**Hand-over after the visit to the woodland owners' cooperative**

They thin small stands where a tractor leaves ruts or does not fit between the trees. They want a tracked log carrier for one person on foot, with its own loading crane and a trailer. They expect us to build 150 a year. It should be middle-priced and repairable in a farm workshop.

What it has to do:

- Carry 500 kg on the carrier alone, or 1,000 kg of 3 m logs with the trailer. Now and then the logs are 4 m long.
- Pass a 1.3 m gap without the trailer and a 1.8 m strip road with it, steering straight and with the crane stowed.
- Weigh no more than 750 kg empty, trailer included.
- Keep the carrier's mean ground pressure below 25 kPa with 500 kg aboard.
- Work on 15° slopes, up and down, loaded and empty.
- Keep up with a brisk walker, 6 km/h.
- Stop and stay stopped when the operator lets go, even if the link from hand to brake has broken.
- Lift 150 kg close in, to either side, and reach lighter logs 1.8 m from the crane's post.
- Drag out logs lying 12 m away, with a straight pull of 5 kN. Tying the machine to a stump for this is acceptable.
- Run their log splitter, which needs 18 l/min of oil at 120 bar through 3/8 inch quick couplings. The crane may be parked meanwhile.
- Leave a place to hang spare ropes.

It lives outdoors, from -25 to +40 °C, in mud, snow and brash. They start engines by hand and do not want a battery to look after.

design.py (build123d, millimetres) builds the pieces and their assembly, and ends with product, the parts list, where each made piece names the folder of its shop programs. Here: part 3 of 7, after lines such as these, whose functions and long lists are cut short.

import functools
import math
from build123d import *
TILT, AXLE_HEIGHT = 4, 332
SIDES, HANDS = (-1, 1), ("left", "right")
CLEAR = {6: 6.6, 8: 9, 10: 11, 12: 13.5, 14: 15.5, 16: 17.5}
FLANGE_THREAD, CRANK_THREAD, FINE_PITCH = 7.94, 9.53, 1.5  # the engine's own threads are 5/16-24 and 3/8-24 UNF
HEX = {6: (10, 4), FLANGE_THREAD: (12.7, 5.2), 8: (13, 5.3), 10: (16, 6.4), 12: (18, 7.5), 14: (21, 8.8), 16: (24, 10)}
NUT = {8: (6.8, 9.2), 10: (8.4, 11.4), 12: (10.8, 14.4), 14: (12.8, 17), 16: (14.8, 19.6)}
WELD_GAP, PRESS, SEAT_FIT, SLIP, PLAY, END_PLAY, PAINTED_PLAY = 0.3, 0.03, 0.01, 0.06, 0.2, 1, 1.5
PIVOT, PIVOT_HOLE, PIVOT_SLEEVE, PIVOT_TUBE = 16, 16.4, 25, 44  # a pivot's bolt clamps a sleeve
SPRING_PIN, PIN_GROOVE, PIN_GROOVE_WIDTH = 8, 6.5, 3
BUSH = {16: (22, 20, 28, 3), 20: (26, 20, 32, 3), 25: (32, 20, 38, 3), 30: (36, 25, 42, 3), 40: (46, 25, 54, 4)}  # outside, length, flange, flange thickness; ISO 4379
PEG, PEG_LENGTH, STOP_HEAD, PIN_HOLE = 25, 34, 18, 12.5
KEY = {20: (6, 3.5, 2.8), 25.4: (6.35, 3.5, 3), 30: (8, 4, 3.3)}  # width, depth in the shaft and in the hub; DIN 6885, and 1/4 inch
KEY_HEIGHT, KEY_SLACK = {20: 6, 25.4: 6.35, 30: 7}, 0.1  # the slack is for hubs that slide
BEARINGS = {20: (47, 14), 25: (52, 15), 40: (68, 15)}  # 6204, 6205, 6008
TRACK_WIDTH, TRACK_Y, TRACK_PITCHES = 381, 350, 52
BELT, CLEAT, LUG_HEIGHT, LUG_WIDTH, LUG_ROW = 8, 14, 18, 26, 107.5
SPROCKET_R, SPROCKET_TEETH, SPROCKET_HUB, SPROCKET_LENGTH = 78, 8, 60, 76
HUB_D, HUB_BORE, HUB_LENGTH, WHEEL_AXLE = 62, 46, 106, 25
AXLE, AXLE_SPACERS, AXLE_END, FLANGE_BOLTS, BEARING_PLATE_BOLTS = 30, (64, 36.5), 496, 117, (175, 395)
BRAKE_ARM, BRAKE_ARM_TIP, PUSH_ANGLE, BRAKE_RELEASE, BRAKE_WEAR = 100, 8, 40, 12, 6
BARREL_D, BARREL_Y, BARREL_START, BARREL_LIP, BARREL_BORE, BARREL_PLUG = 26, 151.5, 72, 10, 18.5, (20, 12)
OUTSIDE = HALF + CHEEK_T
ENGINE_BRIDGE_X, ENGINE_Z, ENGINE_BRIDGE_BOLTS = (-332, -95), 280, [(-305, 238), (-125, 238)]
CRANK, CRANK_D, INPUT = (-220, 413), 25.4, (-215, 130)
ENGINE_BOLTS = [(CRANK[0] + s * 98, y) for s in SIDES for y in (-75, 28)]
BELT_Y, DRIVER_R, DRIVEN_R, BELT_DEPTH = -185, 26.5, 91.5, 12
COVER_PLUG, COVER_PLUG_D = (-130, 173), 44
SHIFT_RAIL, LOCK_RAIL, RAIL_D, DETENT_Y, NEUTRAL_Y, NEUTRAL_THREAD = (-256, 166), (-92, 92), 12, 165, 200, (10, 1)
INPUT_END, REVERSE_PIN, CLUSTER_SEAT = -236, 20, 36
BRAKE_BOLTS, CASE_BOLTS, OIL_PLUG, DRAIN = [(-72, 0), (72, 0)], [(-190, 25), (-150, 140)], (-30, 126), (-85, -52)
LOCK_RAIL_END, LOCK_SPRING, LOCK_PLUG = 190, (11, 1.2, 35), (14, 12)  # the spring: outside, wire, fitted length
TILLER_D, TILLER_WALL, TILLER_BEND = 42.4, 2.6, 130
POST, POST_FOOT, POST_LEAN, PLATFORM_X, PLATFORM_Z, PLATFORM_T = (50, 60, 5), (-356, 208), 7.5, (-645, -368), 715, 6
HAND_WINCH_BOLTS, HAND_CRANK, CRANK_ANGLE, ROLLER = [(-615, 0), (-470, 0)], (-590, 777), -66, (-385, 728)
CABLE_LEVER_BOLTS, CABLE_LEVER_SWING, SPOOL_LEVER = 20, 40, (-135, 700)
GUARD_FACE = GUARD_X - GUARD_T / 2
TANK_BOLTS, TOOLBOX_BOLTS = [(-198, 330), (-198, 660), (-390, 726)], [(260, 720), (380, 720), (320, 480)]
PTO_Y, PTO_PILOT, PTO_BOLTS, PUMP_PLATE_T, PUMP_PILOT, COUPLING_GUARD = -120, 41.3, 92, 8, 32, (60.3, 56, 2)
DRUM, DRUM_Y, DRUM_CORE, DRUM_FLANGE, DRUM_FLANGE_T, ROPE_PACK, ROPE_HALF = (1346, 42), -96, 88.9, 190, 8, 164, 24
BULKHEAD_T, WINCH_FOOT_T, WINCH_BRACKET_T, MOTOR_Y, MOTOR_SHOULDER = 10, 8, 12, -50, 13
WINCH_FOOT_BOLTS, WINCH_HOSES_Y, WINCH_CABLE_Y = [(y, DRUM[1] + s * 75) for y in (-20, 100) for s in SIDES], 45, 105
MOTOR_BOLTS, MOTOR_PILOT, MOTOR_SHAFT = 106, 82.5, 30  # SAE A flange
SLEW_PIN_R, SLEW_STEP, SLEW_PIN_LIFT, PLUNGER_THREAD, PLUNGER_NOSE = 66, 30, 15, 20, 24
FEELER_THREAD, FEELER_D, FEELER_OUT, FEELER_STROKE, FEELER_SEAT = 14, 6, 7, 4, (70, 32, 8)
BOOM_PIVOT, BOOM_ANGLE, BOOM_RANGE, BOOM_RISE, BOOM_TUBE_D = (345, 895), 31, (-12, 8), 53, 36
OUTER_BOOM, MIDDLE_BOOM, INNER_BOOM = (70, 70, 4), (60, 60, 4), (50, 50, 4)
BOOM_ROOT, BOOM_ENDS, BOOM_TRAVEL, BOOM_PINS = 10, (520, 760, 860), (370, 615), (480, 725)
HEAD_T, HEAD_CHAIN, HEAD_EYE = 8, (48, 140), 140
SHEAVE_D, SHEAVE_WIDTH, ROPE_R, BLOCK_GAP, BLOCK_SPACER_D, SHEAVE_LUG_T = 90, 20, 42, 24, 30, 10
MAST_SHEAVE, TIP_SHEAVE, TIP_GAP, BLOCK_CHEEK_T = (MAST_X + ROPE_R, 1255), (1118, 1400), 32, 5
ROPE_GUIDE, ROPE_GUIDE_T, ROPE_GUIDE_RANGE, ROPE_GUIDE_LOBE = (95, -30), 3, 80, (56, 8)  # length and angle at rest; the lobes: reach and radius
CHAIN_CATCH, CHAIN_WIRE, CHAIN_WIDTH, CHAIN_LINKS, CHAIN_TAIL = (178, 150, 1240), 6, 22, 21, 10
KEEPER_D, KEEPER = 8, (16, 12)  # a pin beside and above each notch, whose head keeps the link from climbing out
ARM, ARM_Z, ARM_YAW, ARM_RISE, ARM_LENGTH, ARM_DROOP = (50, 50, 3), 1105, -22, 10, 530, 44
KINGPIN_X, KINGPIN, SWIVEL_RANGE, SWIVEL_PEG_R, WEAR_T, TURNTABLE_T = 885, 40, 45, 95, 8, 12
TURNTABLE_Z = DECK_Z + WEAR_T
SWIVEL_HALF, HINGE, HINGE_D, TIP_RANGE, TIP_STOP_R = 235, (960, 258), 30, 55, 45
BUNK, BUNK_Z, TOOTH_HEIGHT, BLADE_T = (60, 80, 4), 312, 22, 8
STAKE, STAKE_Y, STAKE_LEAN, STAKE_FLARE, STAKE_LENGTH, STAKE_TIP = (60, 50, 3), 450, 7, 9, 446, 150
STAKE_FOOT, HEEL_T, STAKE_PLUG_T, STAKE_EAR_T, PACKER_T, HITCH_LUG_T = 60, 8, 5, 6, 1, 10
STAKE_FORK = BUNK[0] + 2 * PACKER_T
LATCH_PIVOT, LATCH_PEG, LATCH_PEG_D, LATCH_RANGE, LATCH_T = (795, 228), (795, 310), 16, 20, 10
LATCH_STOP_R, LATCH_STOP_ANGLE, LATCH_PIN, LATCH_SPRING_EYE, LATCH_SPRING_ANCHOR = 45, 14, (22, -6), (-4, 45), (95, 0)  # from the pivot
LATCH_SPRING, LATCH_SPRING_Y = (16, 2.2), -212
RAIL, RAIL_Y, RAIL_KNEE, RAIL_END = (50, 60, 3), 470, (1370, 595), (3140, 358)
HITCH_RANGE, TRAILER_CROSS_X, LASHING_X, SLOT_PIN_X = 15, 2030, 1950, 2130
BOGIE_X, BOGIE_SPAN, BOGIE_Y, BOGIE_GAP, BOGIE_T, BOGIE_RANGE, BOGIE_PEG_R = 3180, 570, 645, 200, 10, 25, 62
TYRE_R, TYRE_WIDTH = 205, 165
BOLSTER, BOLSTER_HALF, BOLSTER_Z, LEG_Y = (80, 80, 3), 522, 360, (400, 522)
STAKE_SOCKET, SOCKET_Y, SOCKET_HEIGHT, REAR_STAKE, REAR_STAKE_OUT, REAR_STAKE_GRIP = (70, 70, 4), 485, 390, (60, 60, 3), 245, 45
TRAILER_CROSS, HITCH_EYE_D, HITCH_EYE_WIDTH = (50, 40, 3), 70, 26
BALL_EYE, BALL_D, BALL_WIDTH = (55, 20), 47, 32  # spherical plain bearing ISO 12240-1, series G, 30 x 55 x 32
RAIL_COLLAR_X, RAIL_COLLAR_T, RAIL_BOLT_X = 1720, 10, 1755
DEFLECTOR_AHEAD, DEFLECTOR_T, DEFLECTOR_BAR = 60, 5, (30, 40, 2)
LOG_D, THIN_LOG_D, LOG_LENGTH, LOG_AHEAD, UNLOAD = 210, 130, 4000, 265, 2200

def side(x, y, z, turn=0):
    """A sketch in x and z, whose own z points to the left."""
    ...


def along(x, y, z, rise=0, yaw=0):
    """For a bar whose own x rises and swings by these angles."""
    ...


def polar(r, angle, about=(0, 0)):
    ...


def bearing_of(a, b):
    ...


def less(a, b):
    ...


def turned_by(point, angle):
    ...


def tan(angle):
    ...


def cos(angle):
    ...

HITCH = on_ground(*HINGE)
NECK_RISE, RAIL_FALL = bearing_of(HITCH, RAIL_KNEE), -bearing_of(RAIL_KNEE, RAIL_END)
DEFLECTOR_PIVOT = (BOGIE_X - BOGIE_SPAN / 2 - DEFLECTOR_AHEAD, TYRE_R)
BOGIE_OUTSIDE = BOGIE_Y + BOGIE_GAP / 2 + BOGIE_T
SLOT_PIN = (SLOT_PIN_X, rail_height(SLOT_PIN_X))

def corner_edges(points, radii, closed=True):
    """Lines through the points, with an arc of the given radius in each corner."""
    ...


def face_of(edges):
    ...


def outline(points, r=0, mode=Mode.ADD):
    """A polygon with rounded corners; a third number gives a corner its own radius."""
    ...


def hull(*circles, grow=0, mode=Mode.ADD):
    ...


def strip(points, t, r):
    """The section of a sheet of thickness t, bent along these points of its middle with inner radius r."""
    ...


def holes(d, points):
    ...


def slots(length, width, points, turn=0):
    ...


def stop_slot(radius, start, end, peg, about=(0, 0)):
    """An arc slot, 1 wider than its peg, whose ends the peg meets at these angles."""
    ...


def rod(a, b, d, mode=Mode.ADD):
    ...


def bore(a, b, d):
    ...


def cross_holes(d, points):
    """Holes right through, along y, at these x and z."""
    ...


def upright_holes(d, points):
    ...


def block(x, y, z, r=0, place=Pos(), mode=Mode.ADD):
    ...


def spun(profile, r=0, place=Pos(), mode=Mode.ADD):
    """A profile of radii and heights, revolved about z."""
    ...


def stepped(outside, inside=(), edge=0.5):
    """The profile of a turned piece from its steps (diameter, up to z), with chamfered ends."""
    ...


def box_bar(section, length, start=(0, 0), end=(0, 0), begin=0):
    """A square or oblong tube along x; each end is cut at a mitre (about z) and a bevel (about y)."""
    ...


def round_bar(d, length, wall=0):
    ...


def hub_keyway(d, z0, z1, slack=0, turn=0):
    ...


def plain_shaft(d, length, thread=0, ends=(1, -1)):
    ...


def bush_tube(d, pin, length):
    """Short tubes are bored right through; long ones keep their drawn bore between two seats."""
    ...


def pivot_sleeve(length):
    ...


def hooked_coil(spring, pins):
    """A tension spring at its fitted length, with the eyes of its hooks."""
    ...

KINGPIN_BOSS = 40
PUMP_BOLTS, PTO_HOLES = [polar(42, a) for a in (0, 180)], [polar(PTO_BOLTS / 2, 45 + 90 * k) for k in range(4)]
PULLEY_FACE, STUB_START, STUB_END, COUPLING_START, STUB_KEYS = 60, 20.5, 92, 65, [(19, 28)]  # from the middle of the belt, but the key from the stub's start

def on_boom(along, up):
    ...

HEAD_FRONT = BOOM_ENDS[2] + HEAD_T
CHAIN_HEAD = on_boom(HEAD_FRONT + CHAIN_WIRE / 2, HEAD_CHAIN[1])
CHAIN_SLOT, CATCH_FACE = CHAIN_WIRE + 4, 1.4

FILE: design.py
def make_inner_boom():
    with BuildPart() as p:
        box_bar(INNER_BOOM, BOOM_ENDS[2] - BOOM_ROOT, begin=BOOM_ROOT)
        drawn = [(f * BOOM_TRAVEL[0], g * BOOM_TRAVEL[1]) for f in (0, 0.5, 1) for g in (0, 0.5, 1)]
        places = {x for middle, inner in drawn for x in (BOOM_PINS[0] - middle - inner, BOOM_PINS[1] - inner) if x > BOOM_ROOT}
        upright_holes(PIN_HOLE, [(x, 0) for x in sorted(places)])
    return p.part


def make_boom_stop():
    with BuildPart() as p:
        round_bar(10, OUTER_BOOM[0])
    return p.part


ROPE_HOLE = 101


def make_head_plate():
    y, up = HEAD_CHAIN
    notch = [(y + CHAIN_SLOT / 2 + 1, up + 25, 2), (y + CHAIN_SLOT / 2 + 1, up - 17, 2), (y - CHAIN_SLOT / 2, up - 17, 2), (y - CHAIN_SLOT / 2, up + 25, 2)]
    half = [(30, -10, 20), (30, BOOM_RISE - 20, 20), (y + 29, up - 20, 10), (y + 29, up + 25, 8), *notch]
    with BuildPart() as p:
        with BuildSketch():
            outline(half + [(-a, b, r) for a, b, r in half[::-1]])
            slots(38, 16, [(0, ROPE_HOLE)], 90)
            holes(KEEPER_D + 0.4, [(s * (y + KEEPER[0]), up + KEEPER[1]) for s in SIDES])
        extrude(amount=HEAD_T)
    return p.part


def make_head_gusset():
    with BuildPart() as p:
        with BuildSketch():
            outline([(0, 0), (0, 78, 4), (-28, 78, 8), (-88, 34, 8), (-88, 0)])
        extrude(amount=5)
    return p.part


BLOCK_SPACER = stepped([(BLOCK_SPACER_D, TIP_GAP)], [(CLEAR[10], TIP_GAP)])
BLOCK_EYE = on_boom(HEAD_FRONT + BLOCK_SPACER_D / 2, HEAD_EYE)


def make_block_spacer():
    with BuildPart() as p:
        spun(BLOCK_SPACER)
    return p.part


def make_block_cheek():
    """It hangs on its upper eye, and the load presses its heel on the head plate."""
    eye, heel = (less(at, TIP_SHEAVE) for at in (BLOCK_EYE, on_boom(HEAD_FRONT + 12, 40)))
    with BuildPart() as p:
        with BuildSketch():
            hull((*eye, 14), (*heel, 12), (0, 0, 46))
            holes(CLEAR[10], [eye])
            holes(PIVOT_HOLE, [(0, 0)])
        extrude(amount=BLOCK_CHEEK_T)
    return p.part


ROPE_GUIDE_END, ROPE_GUIDE_GAP, GUIDE_SPACER_D = polar(*ROPE_GUIDE), BLOCK_GAP + END_PLAY, 20
GUIDE_SPACER, TIP_SLEEVE = stepped([(GUIDE_SPACER_D, ROPE_GUIDE_GAP)], [(CLEAR[8], ROPE_GUIDE_GAP)]), pivot_sleeve(TIP_GAP)


def make_rope_guide():
    """Two of these swing on the sheave's sleeve: the rope lifts them as it leads off to a log. Their lobes meet the head plate at both ends."""
    reach, r = ROPE_GUIDE_LOBE
    to_plate = turned_by(less(TIP_SHEAVE, BOOM_PIVOT), -BOOM_ANGLE)[0] - HEAD_FRONT
    spread = math.degrees(math.acos((to_plate - r) / reach))
    with BuildPart() as p:
        with BuildSketch():
            hull((0, 0, 44), (*ROPE_GUIDE_END, 14))
            for angle in (spread, -spread - ROPE_GUIDE_RANGE):
                hull((0, 0, 20), (*polar(reach, 180 + BOOM_ANGLE + angle), r))
            holes(PIVOT_SLEEVE + 2 * PLAY, [(0, 0)])
            holes(CLEAR[8], [ROPE_GUIDE_END])
        extrude(amount=ROPE_GUIDE_T)
    return p.part


def make_guide_spacer():
    with BuildPart() as p:
        spun(GUIDE_SPACER)
    return p.part


def make_tip_sleeve():
    with BuildPart() as p:
        spun(TIP_SLEEVE)
    return p.part


SHEAVE, SHEAVE_SLEEVE = stepped([(SHEAVE_D, SHEAVE_WIDTH)], [(BUSH[PIVOT_SLEEVE][0], SHEAVE_WIDTH)], edge=1), pivot_sleeve(BLOCK_GAP)
SHEAVE_GROOVE = 7


def make_sheave():
    middle, half = SHEAVE_WIDTH / 2, SHEAVE_GROOVE / 2
    with BuildPart() as p:
        spun(SHEAVE)
        spun([(ROPE_R - 3, middle - half, half), (50, middle - half), (50, middle + half), (ROPE_R - 3, middle + half, half)], mode=Mode.SUBTRACT)
    return p.part


def make_sheave_sleeve():
    with BuildPart() as p:
        spun(SHEAVE_SLEEVE)
    return p.part


def make_rope_arm():
    with BuildPart() as p:
        box_bar(ARM, ARM_LENGTH, (math.degrees(math.atan(tan(ARM_YAW) / cos(ARM_RISE))), ARM_RISE), (0, ARM_DROOP / 2))
    return p.part


def make_arm_socket():
    with BuildPart() as p:
        box_bar(ARM, 90, (0, -ARM_DROOP / 2))
    return p.part


# Bunk

def make_wear_disc():
    with BuildPart() as p:
        with BuildSketch():
            Circle(120)
            holes(KINGPIN + 22, [(0, 0)])
            holes(PEG + 1, [(0, SWIVEL_PEG_R)])
        extrude(amount=WEAR_T)
    return p.part


def make_turntable():
    with BuildPart() as p:
        with BuildSketch():
            end = SWIVEL_HALF + 10
            outline([(-108, -end), (102, -end), (122, 0, 300), (102, end), (-108, end), (-122, 0, 300)], 8)
            holes(SPROCKET_HUB + WELD_GAP, [(0, 0)])
            stop_slot(SWIVEL_PEG_R, 90 - SWIVEL_RANGE, 90 + SWIVEL_RANGE, PEG)
            holes(70, [(0, s * 175) for s in SIDES])
        extrude(amount=TURNTABLE_T)
    return p.part


KINGPIN_TUBE = bush_tube(SPROCKET_HUB, KINGPIN, KINGPIN_BOSS)


def make_kingpin_boss():
    with BuildPart() as p:
        spun(KINGPIN_TUBE)
    return p.part


SWIVEL_TOP = TURNTABLE_Z + TURNTABLE_T
BUNK_UNDER, BUNK_TOP = BUNK_Z - BUNK[1] / 2, BUNK_Z + BUNK[1] / 2
TIP_STOP = polar(TIP_STOP_R, 200, HINGE)
BUNK_HALF = STAKE_Y - ((STAKE[1] + PAINTED_PLAY) / 2 + HEEL_T) / cos(STAKE_LEAN)
LATCH_STOP = polar(LATCH_STOP_R, LATCH_STOP_ANGLE, LATCH_PIVOT)
LATCH_SPRING_ENDS = (LATCH_SPRING_ANCHOR, LATCH_SPRING_EYE)
LATCH_PIN_HOLE, LATCH_ANCHOR_HOLE = [(LATCH_PIVOT[0] + x, LATCH_PIVOT[1] + z) for x, z in (LATCH_PIN, LATCH_SPRING_ANCHOR)]


def make_swivel_lug():
    x0, x1 = KINGPIN_X - 105, KINGPIN_X + 100
    with BuildPart() as p:
        with BuildSketch():
            outline([(x0, SWIVEL_TOP, 0), (x1, SWIVEL_TOP, 0), (x1, HINGE[1] + 26, 24), (HINGE[0] - 24, HINGE[1] + 26), (HINGE[0] - 34, BUNK_UNDER), (KINGPIN_X - 40, BUNK_UNDER), (x0, 248)], 5)
            holes(HINGE_D + 0.4, [HINGE])
            holes(CLEAR[12], [TIP_STOP])
            holes(10, [LATCH_PIVOT])
            holes(LATCH_PEG_D + WELD_GAP, [LATCH_STOP])
            holes(KEEPER_D + 0.4, [LATCH_PIN_HOLE])
            holes(SPRING_PIN - PRESS, [LATCH_ANCHOR_HOLE])
        extrude(amount=10)
    return p.part


def make_bunk_beam():
    with BuildPart() as p:
        box_bar(BUNK, 2 * BUNK_HALF, (0, -STAKE_LEAN), (0, STAKE_LEAN), -BUNK_HALF)
    return p.part


def make_bunk_blade():
    pitch = LOG_D / 4
    teeth = [(k * pitch + dx, z) for k in range(7, -8, -1) for dx, z in ((pitch / 2 - 6, 8), (3, TOOTH_HEIGHT), (-3, TOOTH_HEIGHT), (6 - pitch / 2, 8))]
    with BuildPart() as p:
        with BuildSketch():
            outline([(teeth[-1][0], 0), (teeth[0][0], 0), *teeth])
        extrude(amount=BLADE_T)
    return p.part


def make_bunk_cheek():
    x, z = HINGE
    with BuildPart() as p:
        with BuildSketch():
            outline([(LATCH_PEG[0] - 20, LATCH_PEG[1] - 20), (KINGPIN_X - 40, 258), (x - 66, 250), (x - 62, z - 64, 50), (x + 10, z - 64), (x + 28, z - 20), (x + 28, z + 28, 24), (KINGPIN_X + 46, BUNK_TOP - 10), (KINGPIN_X - 46, BUNK_TOP - 10), (LATCH_PEG[0] - 20, LATCH_PEG[1] + 20)], 8)
            with Locations((KINGPIN_X, BUNK_Z)):
                RectangleRounded(BUNK[0] + WELD_GAP, BUNK[1] + WELD_GAP, 2 * BUNK[2], mode=Mode.SUBTRACT)
            holes(HINGE_D + 0.4, [HINGE])
            holes(LATCH_PEG_D + WELD_GAP, [LATCH_PEG])
            stop_slot(TIP_STOP_R, 200, 200 + TIP_RANGE, STOP_HEAD, HINGE)
        extrude(amount=8)
    return p.part


HINGE_HALF = RAIL_Y + (BALL_WIDTH + END_PLAY) / 2
HITCH_LUG_Y = RAIL_Y - (BALL_WIDTH + END_PLAY) / 2 - AXLE_SPACERS[1] - HITCH_LUG_T


def make_hitch_lug():
    """It stands on the rear stake ear, and carries the hinge shaft close to the trailer's eye."""
    foot = KINGPIN_X + STAKE_FORK / 2 + STAKE_EAR_T - HINGE[0]
    with BuildPart() as p:
        with BuildSketch():
            outline([(foot, -6, 0), (-14, -27, 12), (27, -27, 26), (27, 18, 26), (foot, 78, 0)])
            holes(HINGE_D + 0.4, [(0, 0)])
        extrude(amount=HITCH_LUG_T)
    return p.part


def make_hinge_shaft():
    with BuildPart() as p:
        plain_shaft(HINGE_D, 2 * HINGE_HALF, 10)
    return p.part


def make_latch_peg():
    with BuildPart() as p:
        round_bar(LATCH_PEG_D, 30)
    return p.part


def make_latch():
    """A spring holds the hook over its peg, at one end of the slot; the falling peg pushes it aside by the ramp on its nose. Pressing the lever down opens it."""
    throat = LATCH_PEG_D / 2 + 0.5
    under = LATCH_PEG[1] - LATCH_PIVOT[1] + throat
    with BuildPart() as p:
        with BuildSketch():
            outline([(-8, -22, 14), (61, -22), (61, 27), (14, 34), (10, 52), (-throat, 64), (-throat, under, 4), (10, under, 1), (10, under + 3, 1), (-8, under + 34, 3), (-30, under + 20), (-32, 40), (-195, 92), (-203, 72)], 6)
            holes(12.2, [(0, 0)])
            holes(KEEPER_D + 0.4, [LATCH_PIN])
            holes(SPRING_PIN - PRESS, [LATCH_SPRING_EYE])
            stop_slot(LATCH_STOP_R, LATCH_STOP_ANGLE - LATCH_RANGE, LATCH_STOP_ANGLE, LATCH_PEG_D)
        extrude(amount=LATCH_T)
    return p.part


def make_latch_spring():
    with BuildPart() as p:
        hooked_coil(LATCH_SPRING, LATCH_SPRING_ENDS)
    return p.part

def make_stake_ear():
    with BuildPart() as p:
        with BuildSketch():
            outline([(-90, -30), (-46, -62), (22, -62), (38, 44), (-90, 30)], 8)
            holes(CLEAR[16], [(0, 0)])
        extrude(amount=STAKE_EAR_T)
    return p.part


def make_ear_packer():
    """It is welded in under an ear, and gives the painted stake its play in the fork."""
    with BuildPart() as p:
        with BuildSketch():
            outline([(x, s * 30) for x, s in ((-90, -1), (-42, -1), (-42, 1), (-90, 1))], 8)
        extrude(amount=PACKER_T)
    return p.part


def make_heel_plate():
    """It caps the beam between the ears. The stake lies on it above and below its bolt, and so can lean neither way."""
    with BuildPart() as p:
        with BuildSketch():
            outline([(x, s * STAKE_FORK / 2) for x, s in ((-STAKE_FOOT, -1), (38, -1), (38, 1), (-STAKE_FOOT, 1))], 2)
        extrude(amount=HEEL_T)
    return p.part


def make_stake_plug():
    with BuildPart() as p:
        with BuildSketch():
            RectangleRounded(STAKE[0] - 2 * STAKE[2] - WELD_GAP, STAKE[1] - 2 * STAKE[2] - WELD_GAP, STAKE[2])
            holes(10, [(0, 0)])
        extrude(amount=STAKE_PLUG_T)
    return p.part


def make_bunk_stake():
    with BuildPart() as p:
        box_bar(STAKE, STAKE_LENGTH + STAKE_FOOT, end=(0, STAKE_FLARE / 2), begin=-STAKE_FOOT)
        cross_holes(CLEAR[16], [(0, 0)])
    return p.part


def make_stake_tip():
    with BuildPart() as p:
        box_bar(STAKE, STAKE_TIP, (0, -STAKE_FLARE / 2))
    return p.part


# Trailer

# The rails hang on two ball eyes, so that a rut twists the open frame and doesn't bend the hinge shaft; their shoulders are on the inner side
HITCH_EYE = stepped([(HITCH_EYE_D, HITCH_EYE_WIDTH)], [(BALL_EYE[0] - 5, (HITCH_EYE_WIDTH - BALL_EYE[1]) / 2), (BALL_EYE[0] - 2 * SEAT_FIT, HITCH_EYE_WIDTH)])
NECK_START = HITCH_EYE_D / 2 + 6


def make_hitch_eye():
    with BuildPart() as p:
        spun(HITCH_EYE)
    return p.part


def make_hitch_plate():
    with BuildPart() as p:
        with BuildSketch():
            RectangleRounded(RAIL[0] + 10, RAIL[1] + 10, 6)
        extrude(amount=6)
    return p.part


def make_rail_neck():
    with BuildPart() as p:
        box_bar(RAIL, math.dist(HITCH, RAIL_KNEE) - NECK_START, end=(0, (NECK_RISE + RAIL_FALL) / 2), begin=NECK_START)
    return p.part


def along_rail(x):
    return (x - RAIL_KNEE[0]) / cos(RAIL_FALL)


def make_trailer_rail():
    with BuildPart() as p:
        box_bar(RAIL, math.dist(RAIL_KNEE, RAIL_END), (0, -(NECK_RISE + RAIL_FALL) / 2), (0, -RAIL_FALL))
        cross_holes(12.4, [(along_rail(SLOT_PIN_X), 0)])
        upright_holes(CLEAR[10], [(along_rail(RAIL_BOLT_X), 0)])
    return p.part


def make_rail_collar():
    with BuildPart() as p:
        with BuildSketch():
            RectangleRounded(RAIL[0] + 16, RAIL[1] + 16, 2 * RAIL[2] + 8)
            RectangleRounded(RAIL[0] + WELD_GAP, RAIL[1] + WELD_GAP, 2 * RAIL[2], mode=Mode.SUBTRACT)
        extrude(amount=RAIL_COLLAR_T)
    return p.part


def make_trailer_cross():
    with BuildPart() as p:
        box_bar(TRAILER_CROSS, 2 * RAIL_Y + RAIL[0], begin=-RAIL_Y - RAIL[0] / 2)
    return p.part


def make_bolster():
    with BuildPart() as p:
        box_bar(BOLSTER, 2 * BOLSTER_HALF, begin=-BOLSTER_HALF)
    return p.part


def make_bogie_leg():
    top = BOLSTER_Z - TYRE_R
    with BuildPart() as p:
        with BuildSketch():
            outline([(-36, -36, 30), (36, -36, 30), (52, top - 40), (52, top + 38), (-52, top + 38), (-52, top - 40)], 6)
            holes(KINGPIN + WELD_GAP, [(0, 0)])
            holes(PEG + WELD_GAP, [(0, BOGIE_PEG_R)])
        extrude(amount=8)
    return p.part


def make_inner_leg():
    top = BOLSTER_Z - BOLSTER[1] / 2 - TYRE_R
    with BuildPart() as p:
        with BuildSketch():
            outline([(-34, -34, 30), (34, -34, 30), (32, top), (-32, top)])
            holes(KINGPIN + WELD_GAP, [(0, 0)])
        extrude(amount=8)
    return p.part


BOGIE_INSIDE = BOGIE_Y - BOGIE_GAP / 2 - BOGIE_T
BOGIE_PIN_LENGTH = BOGIE_OUTSIDE + BUSH[KINGPIN][3] + PLAY - LEG_Y[0] + 8
BOGIE_TUBE = bush_tube(SPROCKET_HUB, KINGPIN, BOGIE_GAP + 2 * BOGIE_T)
BOGIE_AXLES = [(s * BOGIE_SPAN / 2, 0) for s in SIDES]


def make_bogie_pin():
    with BuildPart() as p:
        plain_shaft(KINGPIN - SLIP, BOGIE_PIN_LENGTH, 16, ends=(-1,))
    return p.part


def make_bogie_tube():
    with BuildPart() as p:
        spun(BOGIE_TUBE)
    return p.part


def make_inner_bogie_beam():
    with BuildPart() as p:
        with BuildSketch():
            hull((*BOGIE_AXLES[0], 25), (0, 0, 42), (*BOGIE_AXLES[1], 25), (0, 0, 42))
            hull((0, 0, 40), (*polar(BOGIE_PEG_R, 90 - BOGIE_RANGE), 28), (*polar(BOGIE_PEG_R, 90), 30), (*polar(BOGIE_PEG_R, 90 + BOGIE_RANGE), 28))
            holes(SPROCKET_HUB + WELD_GAP, [(0, 0)])
            holes(WHEEL_AXLE + 0.4, BOGIE_AXLES)
            stop_slot(BOGIE_PEG_R, 90 - BOGIE_RANGE, 90 + BOGIE_RANGE, PEG)
        extrude(amount=BOGIE_T)
    return p.part


def make_outer_bogie_beam():
    pivot = (DEFLECTOR_PIVOT[0] - BOGIE_X, 0)
    with BuildPart() as p:
        with BuildSketch():
            hull((*pivot, 22), (0, 0, 41), (*BOGIE_AXLES[1], 25), (0, 0, 41))
            holes(SPROCKET_HUB + WELD_GAP, [(0, 0)])
            holes(WHEEL_AXLE + 0.4, BOGIE_AXLES)
            holes(12.4, [pivot])
        extrude(amount=BOGIE_T)
    return p.part


def make_trailer_axle():
    with BuildPart() as p:
        plain_shaft(WHEEL_AXLE, BOGIE_GAP + 2 * BOGIE_T, 10)
    return p.part


SOCKET_PIN = SOCKET_HEIGHT - 40


def make_stake_socket():
    with BuildPart() as p:
        box_bar(STAKE_SOCKET, SOCKET_HEIGHT)
        cross_holes(PIN_HOLE, [(SOCKET_PIN, 0)])
    return p.part


def make_socket_gusset():
    """It stands on the socket's outer face and reaches down over the bogie leg."""
    leg = LEG_Y[1] + 8 - SOCKET_Y - STAKE_SOCKET[0] / 2
    with BuildPart() as p:
        with BuildSketch():
            outline([(0, 0), (leg, 0), (leg, -50), (leg + 6, -50, 3), (36, 0, 12), (6, SOCKET_PIN - 30, 3), (0, SOCKET_PIN - 30)])
        extrude(amount=6)
    return p.part


def make_roller_pocket():
    with BuildPart() as p:
        box_bar(TRAILER_CROSS, 60)
    return p.part


def make_rear_stake():
    with BuildPart() as p:
        box_bar(REAR_STAKE, SOCKET_HEIGHT + REAR_STAKE_GRIP)
        cross_holes(PIN_HOLE, [(SOCKET_PIN, 0), (SOCKET_PIN - REAR_STAKE_OUT, 0)])
    return p.part


DEFLECTOR_LENGTH = math.dist(DEFLECTOR_PIVOT, SLOT_PIN)
DEFLECTOR_SLOPE = bearing_of(SLOT_PIN, DEFLECTOR_PIVOT)
DEFLECTOR_IN, DEFLECTOR_OUT = RAIL_Y + RAIL[0] / 2 + 2.5 + DEFLECTOR_T / 2, BOGIE_OUTSIDE + 2.5 + DEFLECTOR_T / 2
DEFLECTOR_KNEES = ((65 - DEFLECTOR_LENGTH, DEFLECTOR_IN), (-165, DEFLECTOR_OUT))
DEFLECTOR_SKEW = bearing_of(*DEFLECTOR_KNEES)


def deflector(s):
    """A cranked plate from its pivot on the bogie forward to its slot on the rail's pin, with a belly in front of the tyre."""
    front, (x0, y0), (x1, y1), skew = -DEFLECTOR_LENGTH - 135, *DEFLECTOR_KNEES, math.dist(*DEFLECTOR_KNEES)
    with BuildSketch(Plane.XY.offset(-22)) as plan:
        strip([(front, s * y0), (x0, s * y0), (x1, s * y1), (20, s * y1)], DEFLECTOR_T, 8)
    extrude(plan.sketch, amount=44)
    with BuildSketch(Plane(along(x0, s * y0, 0, yaw=s * DEFLECTOR_SKEW) * side(0, 0, 0))) as belly:
        outline([(45, -22, 0), (skew - 165, -125, 12), (skew - 40, -22, 0)])
    extrude(belly.sketch, amount=DEFLECTOR_T / 2, both=True)
    with BuildSketch(Plane.XZ) as eyes:
        Circle(6.2)
        with Locations((-DEFLECTOR_LENGTH - 42, 0)):
            SlotOverall(146, 12.6)
    extrude(eyes.sketch, amount=1000, both=True, mode=Mode.SUBTRACT)


def make_left_deflector():
    with BuildPart() as p:
        deflector(-1)
    return p.part


def make_right_deflector():
    with BuildPart() as p:
        deflector(1)
    return p.part


def make_deflector_bar():
    with BuildPart() as p:
        box_bar(DEFLECTOR_BAR, math.dist(*DEFLECTOR_KNEES) - 100, (50, 0), (-50, 0), begin=60)
    return p.part


LASHING_BAR = (70, 80)


def make_lashing_ring():
    low, high = LASHING_BAR
    with BuildPart() as p:
        with BuildSketch():
            outline([(-17, -17, 14), (17, -17, 14), (15, 28), (38, high), (-38, high), (-15, 28)], 7)
            outline([(0, 24, 5), (26, low), (-26, low)], 3, Mode.SUBTRACT)
        extrude(amount=6)
    return p.part


# Standard parts

@functools.cache
def hex_bolt(d, length):
    across, head = HEX[d]
    with BuildPart() as p:
        with BuildSketch():
            RegularPolygon(across / 2, 6, major_radius=False)
        extrude(amount=head)
        rod((0, 0, 0), (0, 0, -length), d)
    return p.part


@functools.cache
def lock_nut(d):
    across, (body, height) = HEX[d][0], NUT[d]
    with BuildPart() as p:
        with BuildSketch():
            RegularPolygon(across / 2, 6, major_radius=False)
        extrude(amount=body)
        rod((0, 0, body), (0, 0, height), 0.9 * across)
        upright_holes(d, [(0, 0)])
    return p.part


def plain_nut(d, across, height):
    with BuildPart() as p:
        with BuildSketch():
            RegularPolygon(across / 2, 6, major_radius=False)
            holes(d, [(0, 0)])
        extrude(amount=height)
    return p.part


@functools.cache
def cap_screw(d, length):
    with BuildPart() as p:
        rod((0, 0, 0), (0, 0, d), {8: 13, CRANK_THREAD: 14.3, 10: 16, 12: STOP_HEAD}[d])
        rod((0, 0, 0), (0, 0, -length), d)
        with BuildSketch(Plane.XY.offset(d)):
            RegularPolygon((d - 2) / 2, 6, major_radius=False)
        extrude(amount=-0.55 * d, mode=Mode.SUBTRACT)
    return p.part


@functools.cache
def button_screw(length):
    with BuildPart() as p:
        spun([(0, -length), (4, -length), (4, 0), (7, 0), (7, 0.7), (5.6, 3), (2.9, 4.4), (0, 4.4)])
        with BuildSketch(Plane.XY.offset(4.4)):
            RegularPolygon(2.4, 6, major_radius=False)
        extrude(amount=-2.6, mode=Mode.SUBTRACT)
    return p.part


@functools.cache
def ring(outside, inside, height):
    with BuildPart() as p:
        round_bar(outside, height, (outside - inside) / 2)
    return p.part


def set_screw(d, length):
    with BuildPart() as p:
        rod((0, 0, 0), (0, 0, -length), d)
        with BuildSketch():
            RegularPolygon(d / 4, 6, major_radius=False)
        extrude(amount=-0.4 * d, mode=Mode.SUBTRACT)
    return p.part


def dowel(d, length):
    with BuildPart() as p:
        spun(stepped([(d, length)], edge=0.8))
    return p.part


def inner_ring(d):
    outside, width = BEARINGS[d]
    return ring(round(d + 0.32 * (outside - d), 1), d, width)


def outer_ring(d):
    outside, width = BEARINGS[d]
    race, land = d / 2 + 0.16 * (outside - d) + 0.05, outside / 2 - 0.16 * (outside - d)
    with BuildPart() as p:
        spun([(race, 0.3), (land, 0.3), (land, 0), (outside / 2, 0), (outside / 2, width), (land, width), (land, width - 0.3), (race, width - 0.3)])
    return p.part


def flanged_bush(d):
    outside, length, flange, thick = BUSH[d]
    tight = outside / 2 + PRESS
    with BuildPart() as p:
        spun([(d / 2 + 0.03, thick), (flange / 2, thick), (flange / 2, 0), (tight, 0), (tight, thick - length), (d / 2 + 0.03, thick - length)])
    return p.part


def key(d, length):
    width, depth, _ = KEY[d]
    with BuildPart() as p:
        with BuildSketch(Plane.YZ.offset(d / 2 - depth)):
            SlotOverall(length, width, rotation=90)
        extrude(amount=KEY_HEIGHT[d])
    return p.part


def make_flange_bearing():
    with BuildPart() as p:
        with BuildSketch():
            hull((-FLANGE_BOLTS / 2, 0, 15), (0, 0, 40), (FLANGE_BOLTS / 2, 0, 15), (0, 0, 40))
        extrude(amount=13)
        rod((0, 0, 0), (0, 0, 30), 76)
        upright_holes(16, [(s * FLANGE_BOLTS / 2, 0) for s in SIDES])
        spun([(0, 0), (22.05, 0), (22.05, 9), (27, 9), (27, 25), (22.05, 25), (22.05, 30), (0, 30)], mode=Mode.SUBTRACT)
    return p.part


INSERT_FACES, INSERT_SCREW = (2.1, 40.2), 35.2  # UCFL 206


def make_bearing_insert():
    with BuildPart() as p:
        near, far = INSERT_FACES
        spun([(AXLE / 2, near), (22, near), (22, 9.05), (26.95, 9.05), (26.95, 24.95), (22, 24.95), (22, far), (AXLE / 2, far)])
        bore((0, 0, INSERT_SCREW), (30, 0, INSERT_SCREW), 5)
    return p.part


def o_ring(d, cord):
    with BuildPart() as p:
        Torus((d + cord) / 2, cord / 2)
    return p.part


def make_detent():
    with BuildPart() as p:
        round_bar(8, 16)
        bore((0, 0, 0), (0, 0, 9), 5.1)
    return p.part


def make_detent_ball():
    with BuildPart() as p:
        Sphere(2.5)
    return p.part


def make_neutral_switch():
    with BuildPart() as p:
        with BuildSketch(Plane.XY.offset(10)):
            RegularPolygon(8.5, 6, major_radius=False)
        extrude(amount=8)
        round_bar(NEUTRAL_THREAD[0], 10)
        rod((0, 0, 18), (0, 0, 34), 14)
        bore((0, 0, 0), (0, 0, 9), 5.1)
    return p.part


def make_ball():
    with BuildPart() as p:
        Sphere(BALL_D / 2)
        for s in SIDES:
            split(bisect_by=Plane((0, 0, s * BALL_WIDTH / 2), z_dir=(0, 0, -s)))
        upright_holes(HINGE_D, [(0, 0)])
    return p.part


def make_ball_race():
    with BuildPart() as p:
        Cylinder(BALL_EYE[0] / 2, BALL_EYE[1])
        Sphere(BALL_D / 2 + 0.05, mode=Mode.SUBTRACT)
    return p.part


def make_cable_adjuster():
    with BuildPart() as p:
        with BuildSketch():
            RegularPolygon(5, 6, major_radius=False)
        extrude(amount=12)
        rod((0, 0, 0), (0, 0, -14), 8)
        upright_holes(6.2, [(0, 0)])
    return p.part


COMPENSATOR = 58


def make_cable_compensator():
    """An adjuster in whose barrel the sheath stands on a spring, so that no hand can overload the cable."""
    with BuildPart() as p:
        with BuildSketch():
            RegularPolygon(6, 6, major_radius=False)
        extrude(amount=8)
        rod((0, 0, 8), (0, 0, COMPENSATOR), 14)
        rod((0, 0, 0), (0, 0, -14), 8)
        upright_holes(6.2, [(0, 0)])
    return p.part


def make_lock_plug():
    with BuildPart() as p:
        with BuildSketch():
            RegularPolygon(9.5, 6, major_radius=False)
        extrude(amount=6)
        rod((0, 0, 0), (0, 0, -LOCK_PLUG[1]), LOCK_PLUG[0])
        rod((0, 0, 0), (0, 0, 14), 10)
        upright_holes(6.2, [(0, 0)])
    return p.part


def make_barrel_plug():
    with BuildPart() as p:
        with BuildSketch():
            RegularPolygon(8.5, 6, major_radius=False)
        extrude(amount=8)
        rod((0, 0, 0), (0, 0, -BARREL_PLUG[1]), BARREL_PLUG[0])
        rod((0, 0, 0), (0, 0, 16), 10)
        upright_holes(6.2, [(0, 0)])
    return p.part


def spring_pin(length, grooves):
    """A spring's hook or a cable's eye lies in each groove."""
    steps = [step for z in grooves for step in ((SPRING_PIN, z - PIN_GROOVE_WIDTH / 2), (PIN_GROOVE, z + PIN_GROOVE_WIDTH / 2))]
    with BuildPart() as p:
        spun(stepped([*steps, (SPRING_PIN, length)], edge=0.8))
    return p.part


def make_latch_screw():
    with BuildPart() as p:
        spun([(0, -16), (5, -16), (5, 0), (6, 0), (6, LATCH_T + 2 * PLAY), (9, LATCH_T + 2 * PLAY), (9, LATCH_T + 9), (0, LATCH_T + 9)])
        with BuildSketch(Plane.XY.offset(LATCH_T + 9)):
            RegularPolygon(3, 6, major_radius=False)
        extrude(amount=-5, mode=Mode.SUBTRACT)
    return p.part


def make_knob():
    with BuildPart() as p:
        spun([(0, -12), (4, -12), (4, 0), (8, 0), (9, 6), (16, 12, 8), (16, 32, 12), (0, 32)])
    return p.part


def make_drain_plug():
    with BuildPart() as p:
        rod((0, 0, 0), (0, 0, -12), 16)
        with BuildSketch():
            RegularPolygon(4, 6, major_radius=False)
        extrude(amount=-6, mode=Mode.SUBTRACT)
    return p.part


def make_oil_plug():
    with BuildPart() as p:
        with BuildSketch():
            RegularPolygon(11, 6, major_radius=False)
        extrude(amount=9)
        rod((0, 0, 0), (0, 0, -14), 16)
    return p.part


def make_cover_plug():
    with BuildPart() as p:
        r = (COVER_PLUG_D + PRESS) / 2
        spun([(0, 0), (r - 3, 0), (r - 3, -6), (r - 1, -6), (r, -4), (r, 0), (r + 4, 0), (r + 4, 3, 2), (0, 3)])
    return p.part


def make_eye_nut():
    with BuildPart() as p:
        spun([(8, 0), (17.5, 0), (14, 15), (8, 15)])
        add(Solid.make_torus(24.5, 7, Plane((0, 0, 38), z_dir=(0, 1, 0))))
        bore((0, 0, 0), (0, 0, 24), 16)
    return p.part


# Bought units

BRAKE_LENGTH = TRACK_Y - LUG_ROW - SPROCKET_LENGTH / 2 - OUTSIDE


def make_brake():
    with BuildPart() as p:
        with BuildSketch():
            hull((*BRAKE_BOLTS[0], 12), (0, 0, 58), (*BRAKE_BOLTS[1], 12), (0, 0, 58))
        extrude(amount=6)
        spun([(0, 0), (57, 0), (57, BRAKE_LENGTH - 6, 6), (0, BRAKE_LENGTH - 6)])
        spun([(0, 0), (23.05, 0), (23.05, 20), (50, 20), (50, 42), (23.05, 42), (23.05, 70), (0, 70)], mode=Mode.SUBTRACT)
        upright_holes(CLEAR[10], BRAKE_BOLTS)
    return p.part


def make_brake_rotor():
    with BuildPart() as p:
        spun([(AXLE / 2, 2), (23, 2), (23, 20.1), (49.5, 20.1), (49.5, 41.9), (23, 41.9), (23, BRAKE_LENGTH), (AXLE / 2, BRAKE_LENGTH)])
        hub_keyway(AXLE, 0, BRAKE_LENGTH)
        hub_keyway(AXLE, 0, BRAKE_LENGTH, turn=180)
    return p.part


def make_brake_lever():
    """The ramp ring that presses the discs: one arm for the steering cable, one for the push rod."""
    with BuildPart() as p:
        with BuildSketch(Plane.XY.offset(7)):
            Circle(61)
            for angle, root in ((90, 12), (180 + PUSH_ANGLE, BRAKE_ARM_TIP)):
                hull((*polar(55, angle), root), (*polar(BRAKE_ARM, angle), BRAKE_ARM_TIP))
            holes(114.1, [(0, 0)])
            holes(6, [(0, BRAKE_ARM)])
        extrude(amount=6)
    return p.part


def make_engine():
    """Crankcase, cylinder and head of a Honda GX270, about the crankshaft."""
    base = ENGINE_Z - CRANK[1]
    with BuildPart() as p:
        block((-112, 112), (-92, 48), (base, base + 26), 5)
        block((-108, 108), (-108, 60), (base + 14, 102), 34)
        rod((0, PTO_Y, 0), (0, -100, 0), 130)
        rod((0, PTO_Y - 4, 0), (0, PTO_Y, 0), PTO_PILOT)
        tilt = Rot(0, -25, 0)
        block((70, 225), (-68, 38), (-48, 48), 12, tilt)
        for k in range(9):
            block((112 + 12 * k, 116 + 12 * k), (-84, 54), (-62, 62), place=tilt)
        block((220, 262), (-58, 28), (-42, 42), 14, tilt)
        bore((0, PTO_Y - 4, 0), (0, -60, 0), 30.1)
        for x, z in PTO_HOLES:
            bore((x, PTO_Y, z), (x, PTO_Y + 18, z), FLANGE_THREAD)
        bore((0, -60, 0), (0, 20, 0), 120)
        for x, y in ENGINE_BOLTS:
            bore((x - CRANK[0], y, base), (x - CRANK[0], y, base + 24), 10)
    return p.part


def make_crankshaft():
    with BuildPart() as p:
        spun([(0, -19.9), (58, -19.9), (58, 59.9), (15, 59.9), (15, 140), (CRANK_D / 2, 140), (CRANK_D / 2, 205), (0, 205)])
        block((0, CRANK_D / 2 + 2.8), (-3.175, 3.175), (148, 200))
        bore((0, 0, 205), (0, 0, 175), CRANK_THREAD)
    return p.part


def make_fan_shroud():
    with BuildPart() as p:
        spun([(0, -60), (126, -60), (126, -165, 25), (0, -165)], place=side(0, 0, 0))
        block((60, 245), (60, 150), (-25, 105), 18)
        block((120, 262), (62, 205), (176, 300), 22)  # air cleaner
        block((150, 215), (80, 150), (100, 180), 8)
    return p.part


def make_recoil_starter():
    with BuildPart() as p:
        spun([(0, -165), (96, -165), (86, -208, 12), (0, -208)], place=side(0, 0, 0))
        for k in range(14):
            block((48, 100), (176, 215), (-4, 4), place=Rot(0, k * 360 / 14, 0), mode=Mode.SUBTRACT)
        rod((-40, 190, 50), (-95, 190, 100), 16)
    return p.part


def make_fuel_tank():
    with BuildPart() as p:
        block((-140, 96), (-62, 232), (128, 270), 34)
        block((-136, -50), (-58, 56), (102, 170), 26)
        with BuildSketch(Plane.XY.offset(182)):
            with Locations((-22, 85)):
                RectangleRounded(244, 302, 38)
        extrude(amount=4)
        block((-70, 70), (-40, 40), (102, 135))
        spun([(0, 265), (24, 265), (24, 282), (36, 282), (36, 304, 5), (0, 304)], place=Pos(-45, 20, 0))
    return p.part


def make_muffler():
    with BuildPart() as p:
        block((118, 272), (-102, 48), (200, 325), 16)
        add(Solid.make_cylinder(16, 90, Plane((150, -30, 120))) - Rot(0, -25, 0) * Solid.make_box(200, 200, 262, Plane((100, -100, -200))))
        for k in range(5):
            block((140, 250), (-104, -99), (222 + 18 * k, 230 + 18 * k), mode=Mode.SUBTRACT)
    return p.part


def variator_sheaves(seat, radius):
    """Both cones, from the right one's back to the left one's, about the belt's middle."""
    flare = 12 + (radius - seat) * tan(13)
    return [(radius, -flare - 5), (radius, -flare), (seat, -12), (seat, 12), (radius, flare), (radius, flare + 5)]


def make_driver_pulley():
    with BuildPart() as p:
        spun([(CRANK_D / 2, -45), (30, -45), *variator_sheaves(DRIVER_R, 85), (78, 36), (74, PULLEY_FACE, 10), (CRANK_D / 2, PULLEY_FACE)])
        hub_keyway(CRANK_D, -45, PULLEY_FACE)
    return p.part


def make_driven_pulley():
    end = BELT_Y - INPUT_END
    with BuildPart() as p:
        spun([(10, -32), (28, -32), *variator_sheaves(DRIVEN_R, 105), (48, 30), (48, end + 6, 4), (5.5, end + 6), (5.5, end), (10, end)])
        hub_keyway(20, -32, end - 2)
    return p.part


def make_variator_belt():
    loop = [(*INPUT, DRIVEN_R), (*CRANK, DRIVER_R)]
    with BuildPart() as p:
        with BuildSketch():
            hull(*loop, grow=BELT_DEPTH)
            hull(*loop, mode=Mode.SUBTRACT)
        extrude(amount=11.9, both=True)
    return p.part


def make_coupling():
    with BuildPart() as p:
        spun([(12.5, 0), (25, 0), (25, 27), (23, 27), (23, 39), (25, 39), (25, 66), (8, 66), (8, 38), (12.5, 38)])
    return p.part


def fitting(a, b, d=22):
    """A hose end from a to b: hexagon and swaged sleeve."""
    a, b = Vector(*a), Vector(*b)
    rod(a, b, d)
    add(Solid.extrude(Plane(a + (b - a) * 0.25, z_dir=b - a) * face_of(corner_edges([polar(0.7 * d, 60 * k) for k in range(6)], [0] * 6)), (b - a) * 0.25))


def make_pump():
    with BuildPart() as p:
        with BuildSketch():
            hull((-42, 0, 11), (0, 0, 34), (42, 0, 11), (0, 0, 34))
        extrude(amount=12)
        rod((0, 0, -4), (0, 0, 0), PUMP_PILOT)
        block((-31, 31), (-52, 32), (12, 104), 10)
        for x, y in ((-19, -40), (19, -40), (-19, 20), (19, 20)):
            rod((x, y, 100), (x, y, 110), 13)
        fitting((-25, -14, 62), (-105, -22, 62))
        fitting((25, -14, 62), (70, -14, 62))
        for s in SIDES:
            bore((s * 42, 0, 0), (s * 42, 0, 12), CLEAR[8])
        bore((0, 0, -4), (0, 0, 20), 16.1)
        bore((0, 0, 20), (0, 0, 70), 36)
    return p.part


def make_pump_shaft():
    with BuildPart() as p:
        spun([(0, -40), (8, -40), (8, 20.1), (17.9, 20.1), (17.9, 69.9), (0, 69.9)])
    return p.part


LEVER_PIVOTS, VALVE_PORTS = [(-24, 0, 92), (24, 0, 92)], (58, 24)
OUTLETS, OUTLET_HEIGHT = [(6, -36, 76), (36, -36, 76)], 125  # the second spool's two quick couplings, for an implement


def make_valve():
    with BuildPart() as p:
        block((-74, 74), (-24, 24), (0, 12))
        block((-50, 50), (-52, 26), (8, 76), 6)
        for x, y, z in LEVER_PIVOTS:
            block((x - 15, x + 15), (-16, 16), (70, z + 14), 4)
            block((x - 6.1, x + 6.1), (-17, 17), (z - 13, z + 15), mode=Mode.SUBTRACT)
            bore((x - 12, 0, z), (x + 12, 0, z), 8.1)
        for z in VALVE_PORTS:
            fitting((LEVER_PIVOTS[0][0], -48, z), (LEVER_PIVOTS[0][0], -100, z))
        for x, y, z in OUTLETS:
            fitting((x, y, z - 6), (x, y, z + 60), 18)
            spun([(0, 60), (11, 60), (11, 72), (14, 72), (14, 110), (10, 110), (10, OUTLET_HEIGHT), (0, OUTLET_HEIGHT)], place=Pos(x, y, z))
        rod((LEVER_PIVOTS[1][0], -46, 42), (LEVER_PIVOTS[1][0], -84, 42), 30)  # cap of the spool's detent
        fitting((-45, -30, 52), (-100, -30, 52))
        fitting((42, -26, 58), (92, -66, 78))
        for s in SIDES:
            bore((s * 62, 0, 0), (s * 62, 0, 12), CLEAR[8])
    return p.part


def make_valve_lever():
    with BuildPart() as p:
        rod((-6, 0, 0), (6, 0, 0), 22)
        rod((-11.9, 0, 0), (11.9, 0, 0), 8)
        rod((0, 0, 0), (0, 0, 170), 10)
    return p.part


def make_valve_knob():
    with BuildPart() as p:
        spun([(5, 150), (9, 150), (15, 180, 12), (8, 196, 6), (0, 196), (0, 170), (5, 170)])
    return p.part


def make_dust_cap():
    with BuildPart() as p:
        spun([(9.98, -14), (13, -14), (13, 4, 2), (4, 4), (4, 12, 2), (0, 12), (0, 0), (9.98, 0)])
    return p.part


def feeler_valve(nose):
    """Screwed in up to z = 0."""
    with BuildPart() as p:
        with BuildSketch():
            RegularPolygon(12, 6, major_radius=False)
        extrude(amount=36)
        rod((0, 0, -nose), (0, 0, 0), FEELER_THREAD)
        bore((0, 0, -nose), (0, 0, 2), FEELER_D + 0.1)
        bore((0, 0, 2), (0, 0, 6 + FEELER_STROKE), 9.1)
    return p.part


def feeler(nose):
    """The valve's plunger, right out."""
    with BuildPart() as p:
        spun([(0, -nose - FEELER_OUT), (FEELER_D / 2, -nose - FEELER_OUT, 2.5), (FEELER_D / 2, 2), (4.5, 2), (4.5, 6), (0, 6)])
    return p.part


def make_return_filter():
    with BuildPart() as p:
        with BuildSketch():
            hull((-48, 0, 11), (0, 0, 42), (48, 0, 11), (0, 0, 42))
        extrude(amount=10)
        spun([(0, -150), (32, -150), (32, 0), (37, 0), (37, 48), (44, 48), (44, 62, 3), (18, 66), (18, 76), (0, 76)])
        fitting((0, -30, 30), (-20, -92, 26))
        for s in SIDES:
            bore((s * 48, 0, 0), (s * 48, 0, 10), CLEAR[8])
    return p.part


def make_winch_motor():
    with BuildPart() as p:
        with BuildSketch():
            hull((-MOTOR_BOLTS / 2, 0, 13), (0, 0, 48), (MOTOR_BOLTS / 2, 0, 13), (0, 0, 48))
        extrude(amount=14)
        rod((0, 0, -5), (0, 0, 0), MOTOR_PILOT)
        rod((0, 0, 0), (0, 0, 50), 80)
        block((-42, 42), (-52, 52), (36, 200), 14)
        block((-30, 30), (-72, -40), (60, 130), 4)  # brake release and load-holding valve
        rod((0, -45, WINCH_CABLE_Y - MOTOR_Y), (0, -66, WINCH_CABLE_Y - MOTOR_Y), 16)  # the cable that opens the dog clutch goes in here
        for s in SIDES:
            bore((s * MOTOR_BOLTS / 2, 0, 0), (s * MOTOR_BOLTS / 2, 0, 14), CLEAR[12])
        bore((0, 0, -5), (0, 0, 60), MOTOR_SHAFT + 0.1)
        bore((0, 0, 60), (0, 0, 160), 70)
    return p.part


MOTOR_SHAFT_END = 0.5 - MOTOR_SHOULDER - SPROCKET_LENGTH


def make_winch_motor_shaft():
    with BuildPart() as p:
        r, end = MOTOR_SHAFT / 2, MOTOR_SHAFT_END
        spun([(0, end), (r, end), (r, -MOTOR_SHOULDER), (20, -MOTOR_SHOULDER), (20, -6), (r, -6), (r, 60.1), (34.9, 60.1), (34.9, 159.9), (0, 159.9)])
        block((0, r + 3), (-4, 4), (end + 4, -MOTOR_SHOULDER - 3))
        bore((0, 0, end), (0, 0, end + 24), 10)
    return p.part


def make_rope_pack():
    turns = 8
    step = (2 * ROPE_HALF - 1) / turns
    crests = [(ROPE_PACK / 2 - 2 * (k % 2 == 0), k * step / 2 + 0.5) for k in range(2 * turns + 1)]
    with BuildPart() as p:
        spun([(DRUM_CORE / 2, 0.5), *crests, (DRUM_CORE / 2, 2 * ROPE_HALF - 0.5)])
    return p.part


def hook_shape(size, place):
    """An eye at the origin, and the hook below it."""
    r = size / 5
    add(place * Solid.make_torus(0.5 * r, 0.25 * r, Plane.XZ))
    points = [(0, 0, -0.5 * r), (0, 0, -1.6 * r), (1.15 * r, 0, -2.7 * r), (1.15 * r, 0, -4.6 * r), (-1.15 * r, 0, -4.6 * r), (-1.15 * r, 0, -2.9 * r)]
    path = Wire(corner_edges(points, [0, r, r, 1.1 * r, 1.1 * r, 0], closed=False))
    add(place * Solid.sweep(Plane(points[0]) * Face(Wire.make_circle(0.36 * r)), path))


def make_load_hook():
    with BuildPart() as p:
        hook_shape(85, Pos())
    return p.part


HAND_DRUM, HOOK_BAR = (-512, 800), (-630, 806)


def make_hand_winch():
    with BuildPart() as p:
        with BuildSketch(Plane.XZ):
            outline([(-632, PLATFORM_Z, 0), (-452, PLATFORM_Z, 0), (-470, 822), (-648, 826)], 16)
        extrude(amount=48, both=True)
        block((-660, -440), (-44, 44), (PLATFORM_Z + 4, 900), mode=Mode.SUBTRACT)
        for x, y in HAND_WINCH_BOLTS:
            bore((x, y, PLATFORM_Z), (x, y, PLATFORM_Z + 4), CLEAR[10])
        rod((HOOK_BAR[0], -48, HOOK_BAR[1]), (HOOK_BAR[0], 48, HOOK_BAR[1]), 14)
        rod((HAND_DRUM[0], -54, HAND_DRUM[1]), (HAND_DRUM[0], 54, HAND_DRUM[1]), 16)
        spun([(0, -38), (58, -38), (58, -34), (38, -34), (38, 30), (58, 30), (58, 34), (0, 34)], place=side(HAND_DRUM[0], 0, HAND_DRUM[1]))
        with BuildSketch(Plane.XZ.offset(34)):
            outline([polar(r, 10 * k + a, HAND_DRUM) for k in range(36) for r, a in ((62, 0), (68, 3), (68, 6), (62, 9))])
        extrude(amount=7)
        rod((HAND_CRANK[0], -62, HAND_CRANK[1]), (HAND_CRANK[0], 50, HAND_CRANK[1]), 24)
        bore((HAND_CRANK[0], -62, HAND_CRANK[1]), (HAND_CRANK[0], -20, HAND_CRANK[1]), 14.1)
        bore((HAND_CRANK[0], -40, HAND_CRANK[1]), (HAND_CRANK[0], -20, HAND_CRANK[1]), 18.1)
    return p.part


def make_hand_crank():
    with BuildPart() as p:
        spun([(0, 20.1), (9, 20.1), (9, 39.9), (7, 39.9), (7, 102), (0, 102)])
        with BuildSketch(Plane.XY.offset(90)):
            hull((0, 0, 15), (205, 0, 13))
        extrude(amount=6)
        rod((205, 0, 90), (205, 0, 160), 10)
    return p.part


def make_crank_grip():
    with BuildPart() as p:
        spun([(5, 96), (13, 96), (15, 186, 6), (0, 186), (0, 160), (5, 160)], place=Pos(205, 0, 0))
    return p.part


GUY_HOOK = Pos(HOOK_BAR[0], 0, HOOK_BAR[1]) * Rot(0, 42, 0) * Pos(0, 0, 82)


def make_guy_hook():
    with BuildPart() as p:
        hook_shape(105, GUY_HOOK)
    return p.part


def make_guy_block():
    """A small block whose shackle lies in the guy ring; the origin is the shackle pin."""
    with BuildPart() as p:
        rod((0, -12, 0), (0, 12, 0), 10)
        for y in (-9, 13):
            with BuildSketch(Plane.XZ.offset(y)):
                hull((0, 0, 10), (-62, 0, 21))
            extrude(amount=-4)
        rod((-62, -9, 0), (-62, 9, 0), 36)
    return p.part


def make_guide_roller():
    with BuildPart() as p:
        spun([(5.2, 0), (34, 0, 1), (34, 4), (24, 12), (34, 20), (34, 24, 1), (22, 24), (20, 20), (11, 20), (11, 24), (5.2, 24)])
    return p.part


def chain_points():
    """The places where the links bear on each other, in the chain's upright plane from its catch on the mast."""
    reach = (math.hypot(CHAIN_HEAD[0] - CHAIN_CATCH[0], CHAIN_CATCH[1] - HEAD_CHAIN[0]), CHAIN_HEAD[1] - CHAIN_CATCH[2])
    rise, pitch = bearing_of((0, 0), reach), (math.hypot(*reach) + CHAIN_WIRE - 0.85) / CHAIN_LINKS
    points = [polar(k * pitch - CHAIN_WIRE / 2, rise) for k in range(CHAIN_LINKS + 1, -1, -1)]
    for way in [225, 262] + [270 + TILT] * (CHAIN_TAIL - 2):
        points.append(polar(pitch, way, points[-1]))
    return points, pitch


def make_stay_chain():
    points, pitch = chain_points()
    r, half = (CHAIN_WIDTH - CHAIN_WIRE) / 2, pitch / 2 + CHAIN_WIRE / 2 + 0.05
    corners = [(-half, -r), (half, -r), (half, r), (-half, r)]
    path = Wire(corner_edges(corners, [r] * 4))
    wire = Face(Wire.make_polygon([polar(CHAIN_WIRE / 2, 45 * k) for k in range(8)]))
    link = Solid.sweep(Plane(path.position_at(0), x_dir=UP, z_dir=path.tangent_at(0)) * wire, path)
    places = [side((a[0] + b[0]) / 2, 0, (a[1] + b[1]) / 2, bearing_of(a, b)) * Rot(90 * (k % 2 == 0), 0, 0) for k, (a, b) in enumerate(zip(points, points[1:]))]
    return Compound([place * link for place in places])


def lock_pin(d, length):
    with BuildPart() as p:
        spun([(0, -length), (d / 2 - 1, -length), (d / 2, 2 - length), (d / 2, 0), (10, 0), (10, 8), (0, 8)])
        add(Solid.make_torus(10, 2, Plane((0, 0, 16), z_dir=(0, 1, 0))))
    return p.part

def make_slew_plunger():
    with BuildPart() as p:
        with BuildSketch():
            RegularPolygon(11, 6, major_radius=False)
        extrude(amount=10)
        rod((0, 0, -PLUNGER_NOSE), (0, 0, 0), PLUNGER_THREAD)
        rod((0, 0, 0), (0, 0, 26), 18)
        upright_holes(12.1, [(0, 0)])
        bore((0, 0, 0), (0, 0, 4 + SLEW_PIN_LIFT), 15.1)
    return p.part


def make_slew_pin():
    tip = -PLUNGER_NOSE - SLEW_PIN_LIFT
    with BuildPart() as p:
        spun([(0, tip), (5, tip), (6, tip + 1), (6, 0), (7.5, 0), (7.5, 4), (6, 4), (6, 27), (10, 27), (10, 40), (16, 46, 3), (16, 56, 5), (0, 56)])
    return p.part


def make_toolbox():
    with BuildPart() as p:
        block((30, GUARD_FACE), (222, 422), (430, 750), 8)
        block((34, GUARD_FACE - 4), (226, 418), (434, 760), 5, mode=Mode.SUBTRACT)
        for y, z in TOOLBOX_BOLTS:
            bore((GUARD_FACE - 5, y, z), (GUARD_FACE, y, z), CLEAR[10])
    return p.part


GRIP_BORE = 41  # stretched over the tube


def make_grip():
    with BuildPart() as p:
        spun([(0, 0), (GRIP_BORE / 2, 0), (GRIP_BORE / 2, -125), (28, -125), (28, -119), (24.5, -116), (24.5, 4, 3), (0, 4)])
    return p.part


def make_hand_lever():
    with BuildPart() as p:
        round_bar(TILLER_D + 10, 20, 5)
        block((23, 52), (-9, 9), (-8, 22), 3)
        with BuildSketch(Plane.XZ):
            strip([(44, 10), (66, 45), (62, 150)], 7, 15)
        extrude(amount=8, both=True)
    return p.part


def make_cable_lever_base():
    with BuildPart() as p:
        with BuildSketch():
            SlotOverall(2 * CABLE_LEVER_BOLTS + 24, 28)
            holes(CLEAR[8], [(s * CABLE_LEVER_BOLTS, 0) for s in SIDES])
        extrude(amount=4)
        rod((0, 0, 0), (0, 0, 24), 22)
        bore((0, 0, 8), (0, 0, 24), 8.1)
        bore((0, 0, 8), (0, 0, 18), 16.1)
    return p.part


def make_cable_lever():
    with BuildPart() as p:
        spun([(0, 8.1), (8, 8.1), (8, 17.9), (4, 17.9), (4, 25), (0, 25)])
        with BuildSketch(Plane.XY.offset(24.1)):
            hull((0, 0, 10), (0, 60, 5))
        extrude(amount=5)
        block((-9, 9), (52, 84), (20, 33), 5)
    return p.part


def make_stop_switch():
    with BuildPart() as p:
        round_bar(TILLER_D + 10, 24, 5)
        block((23, 60), (-20, 20), (-8, 32), 4)
        spun([(0, 58), (9, 58), (9, 68), (19, 68), (19, 80, 6), (0, 80)], place=Pos(0, 0, 12) * Rot(0, 90, 0))
    return p.part


def make_tyre():
    half = TYRE_WIDTH / 2
    ribs = [p for k in range(-2, 3) for p in ((TYRE_R, 20 * k - 3), (TYRE_R - 5, 20 * k - 2), (TYRE_R - 5, 20 * k + 2), (TYRE_R, 20 * k + 3))]
    with BuildPart() as p:
        spun([(102, -64), (116, -68), (150, -half, 50), (TYRE_R, -half + 4, 28), *ribs, (TYRE_R, half - 4, 28), (150, half, 50), (116, 68), (102, 64)])
    return p.part


def make_rim():
    end = (BOGIE_GAP - END_PLAY) / 2
    half = [(WHEEL_AXLE / 2 + 0.05, end), (19, end), (19, end - 22), (30, end - 22), (30, 10), (90, 10), (98, 66), (114, 72), (115, 68.5), (102, 64.5)]
    with BuildPart() as p:
        spun(half + [(r, -z) for r, z in half[::-1]])
    return p.part
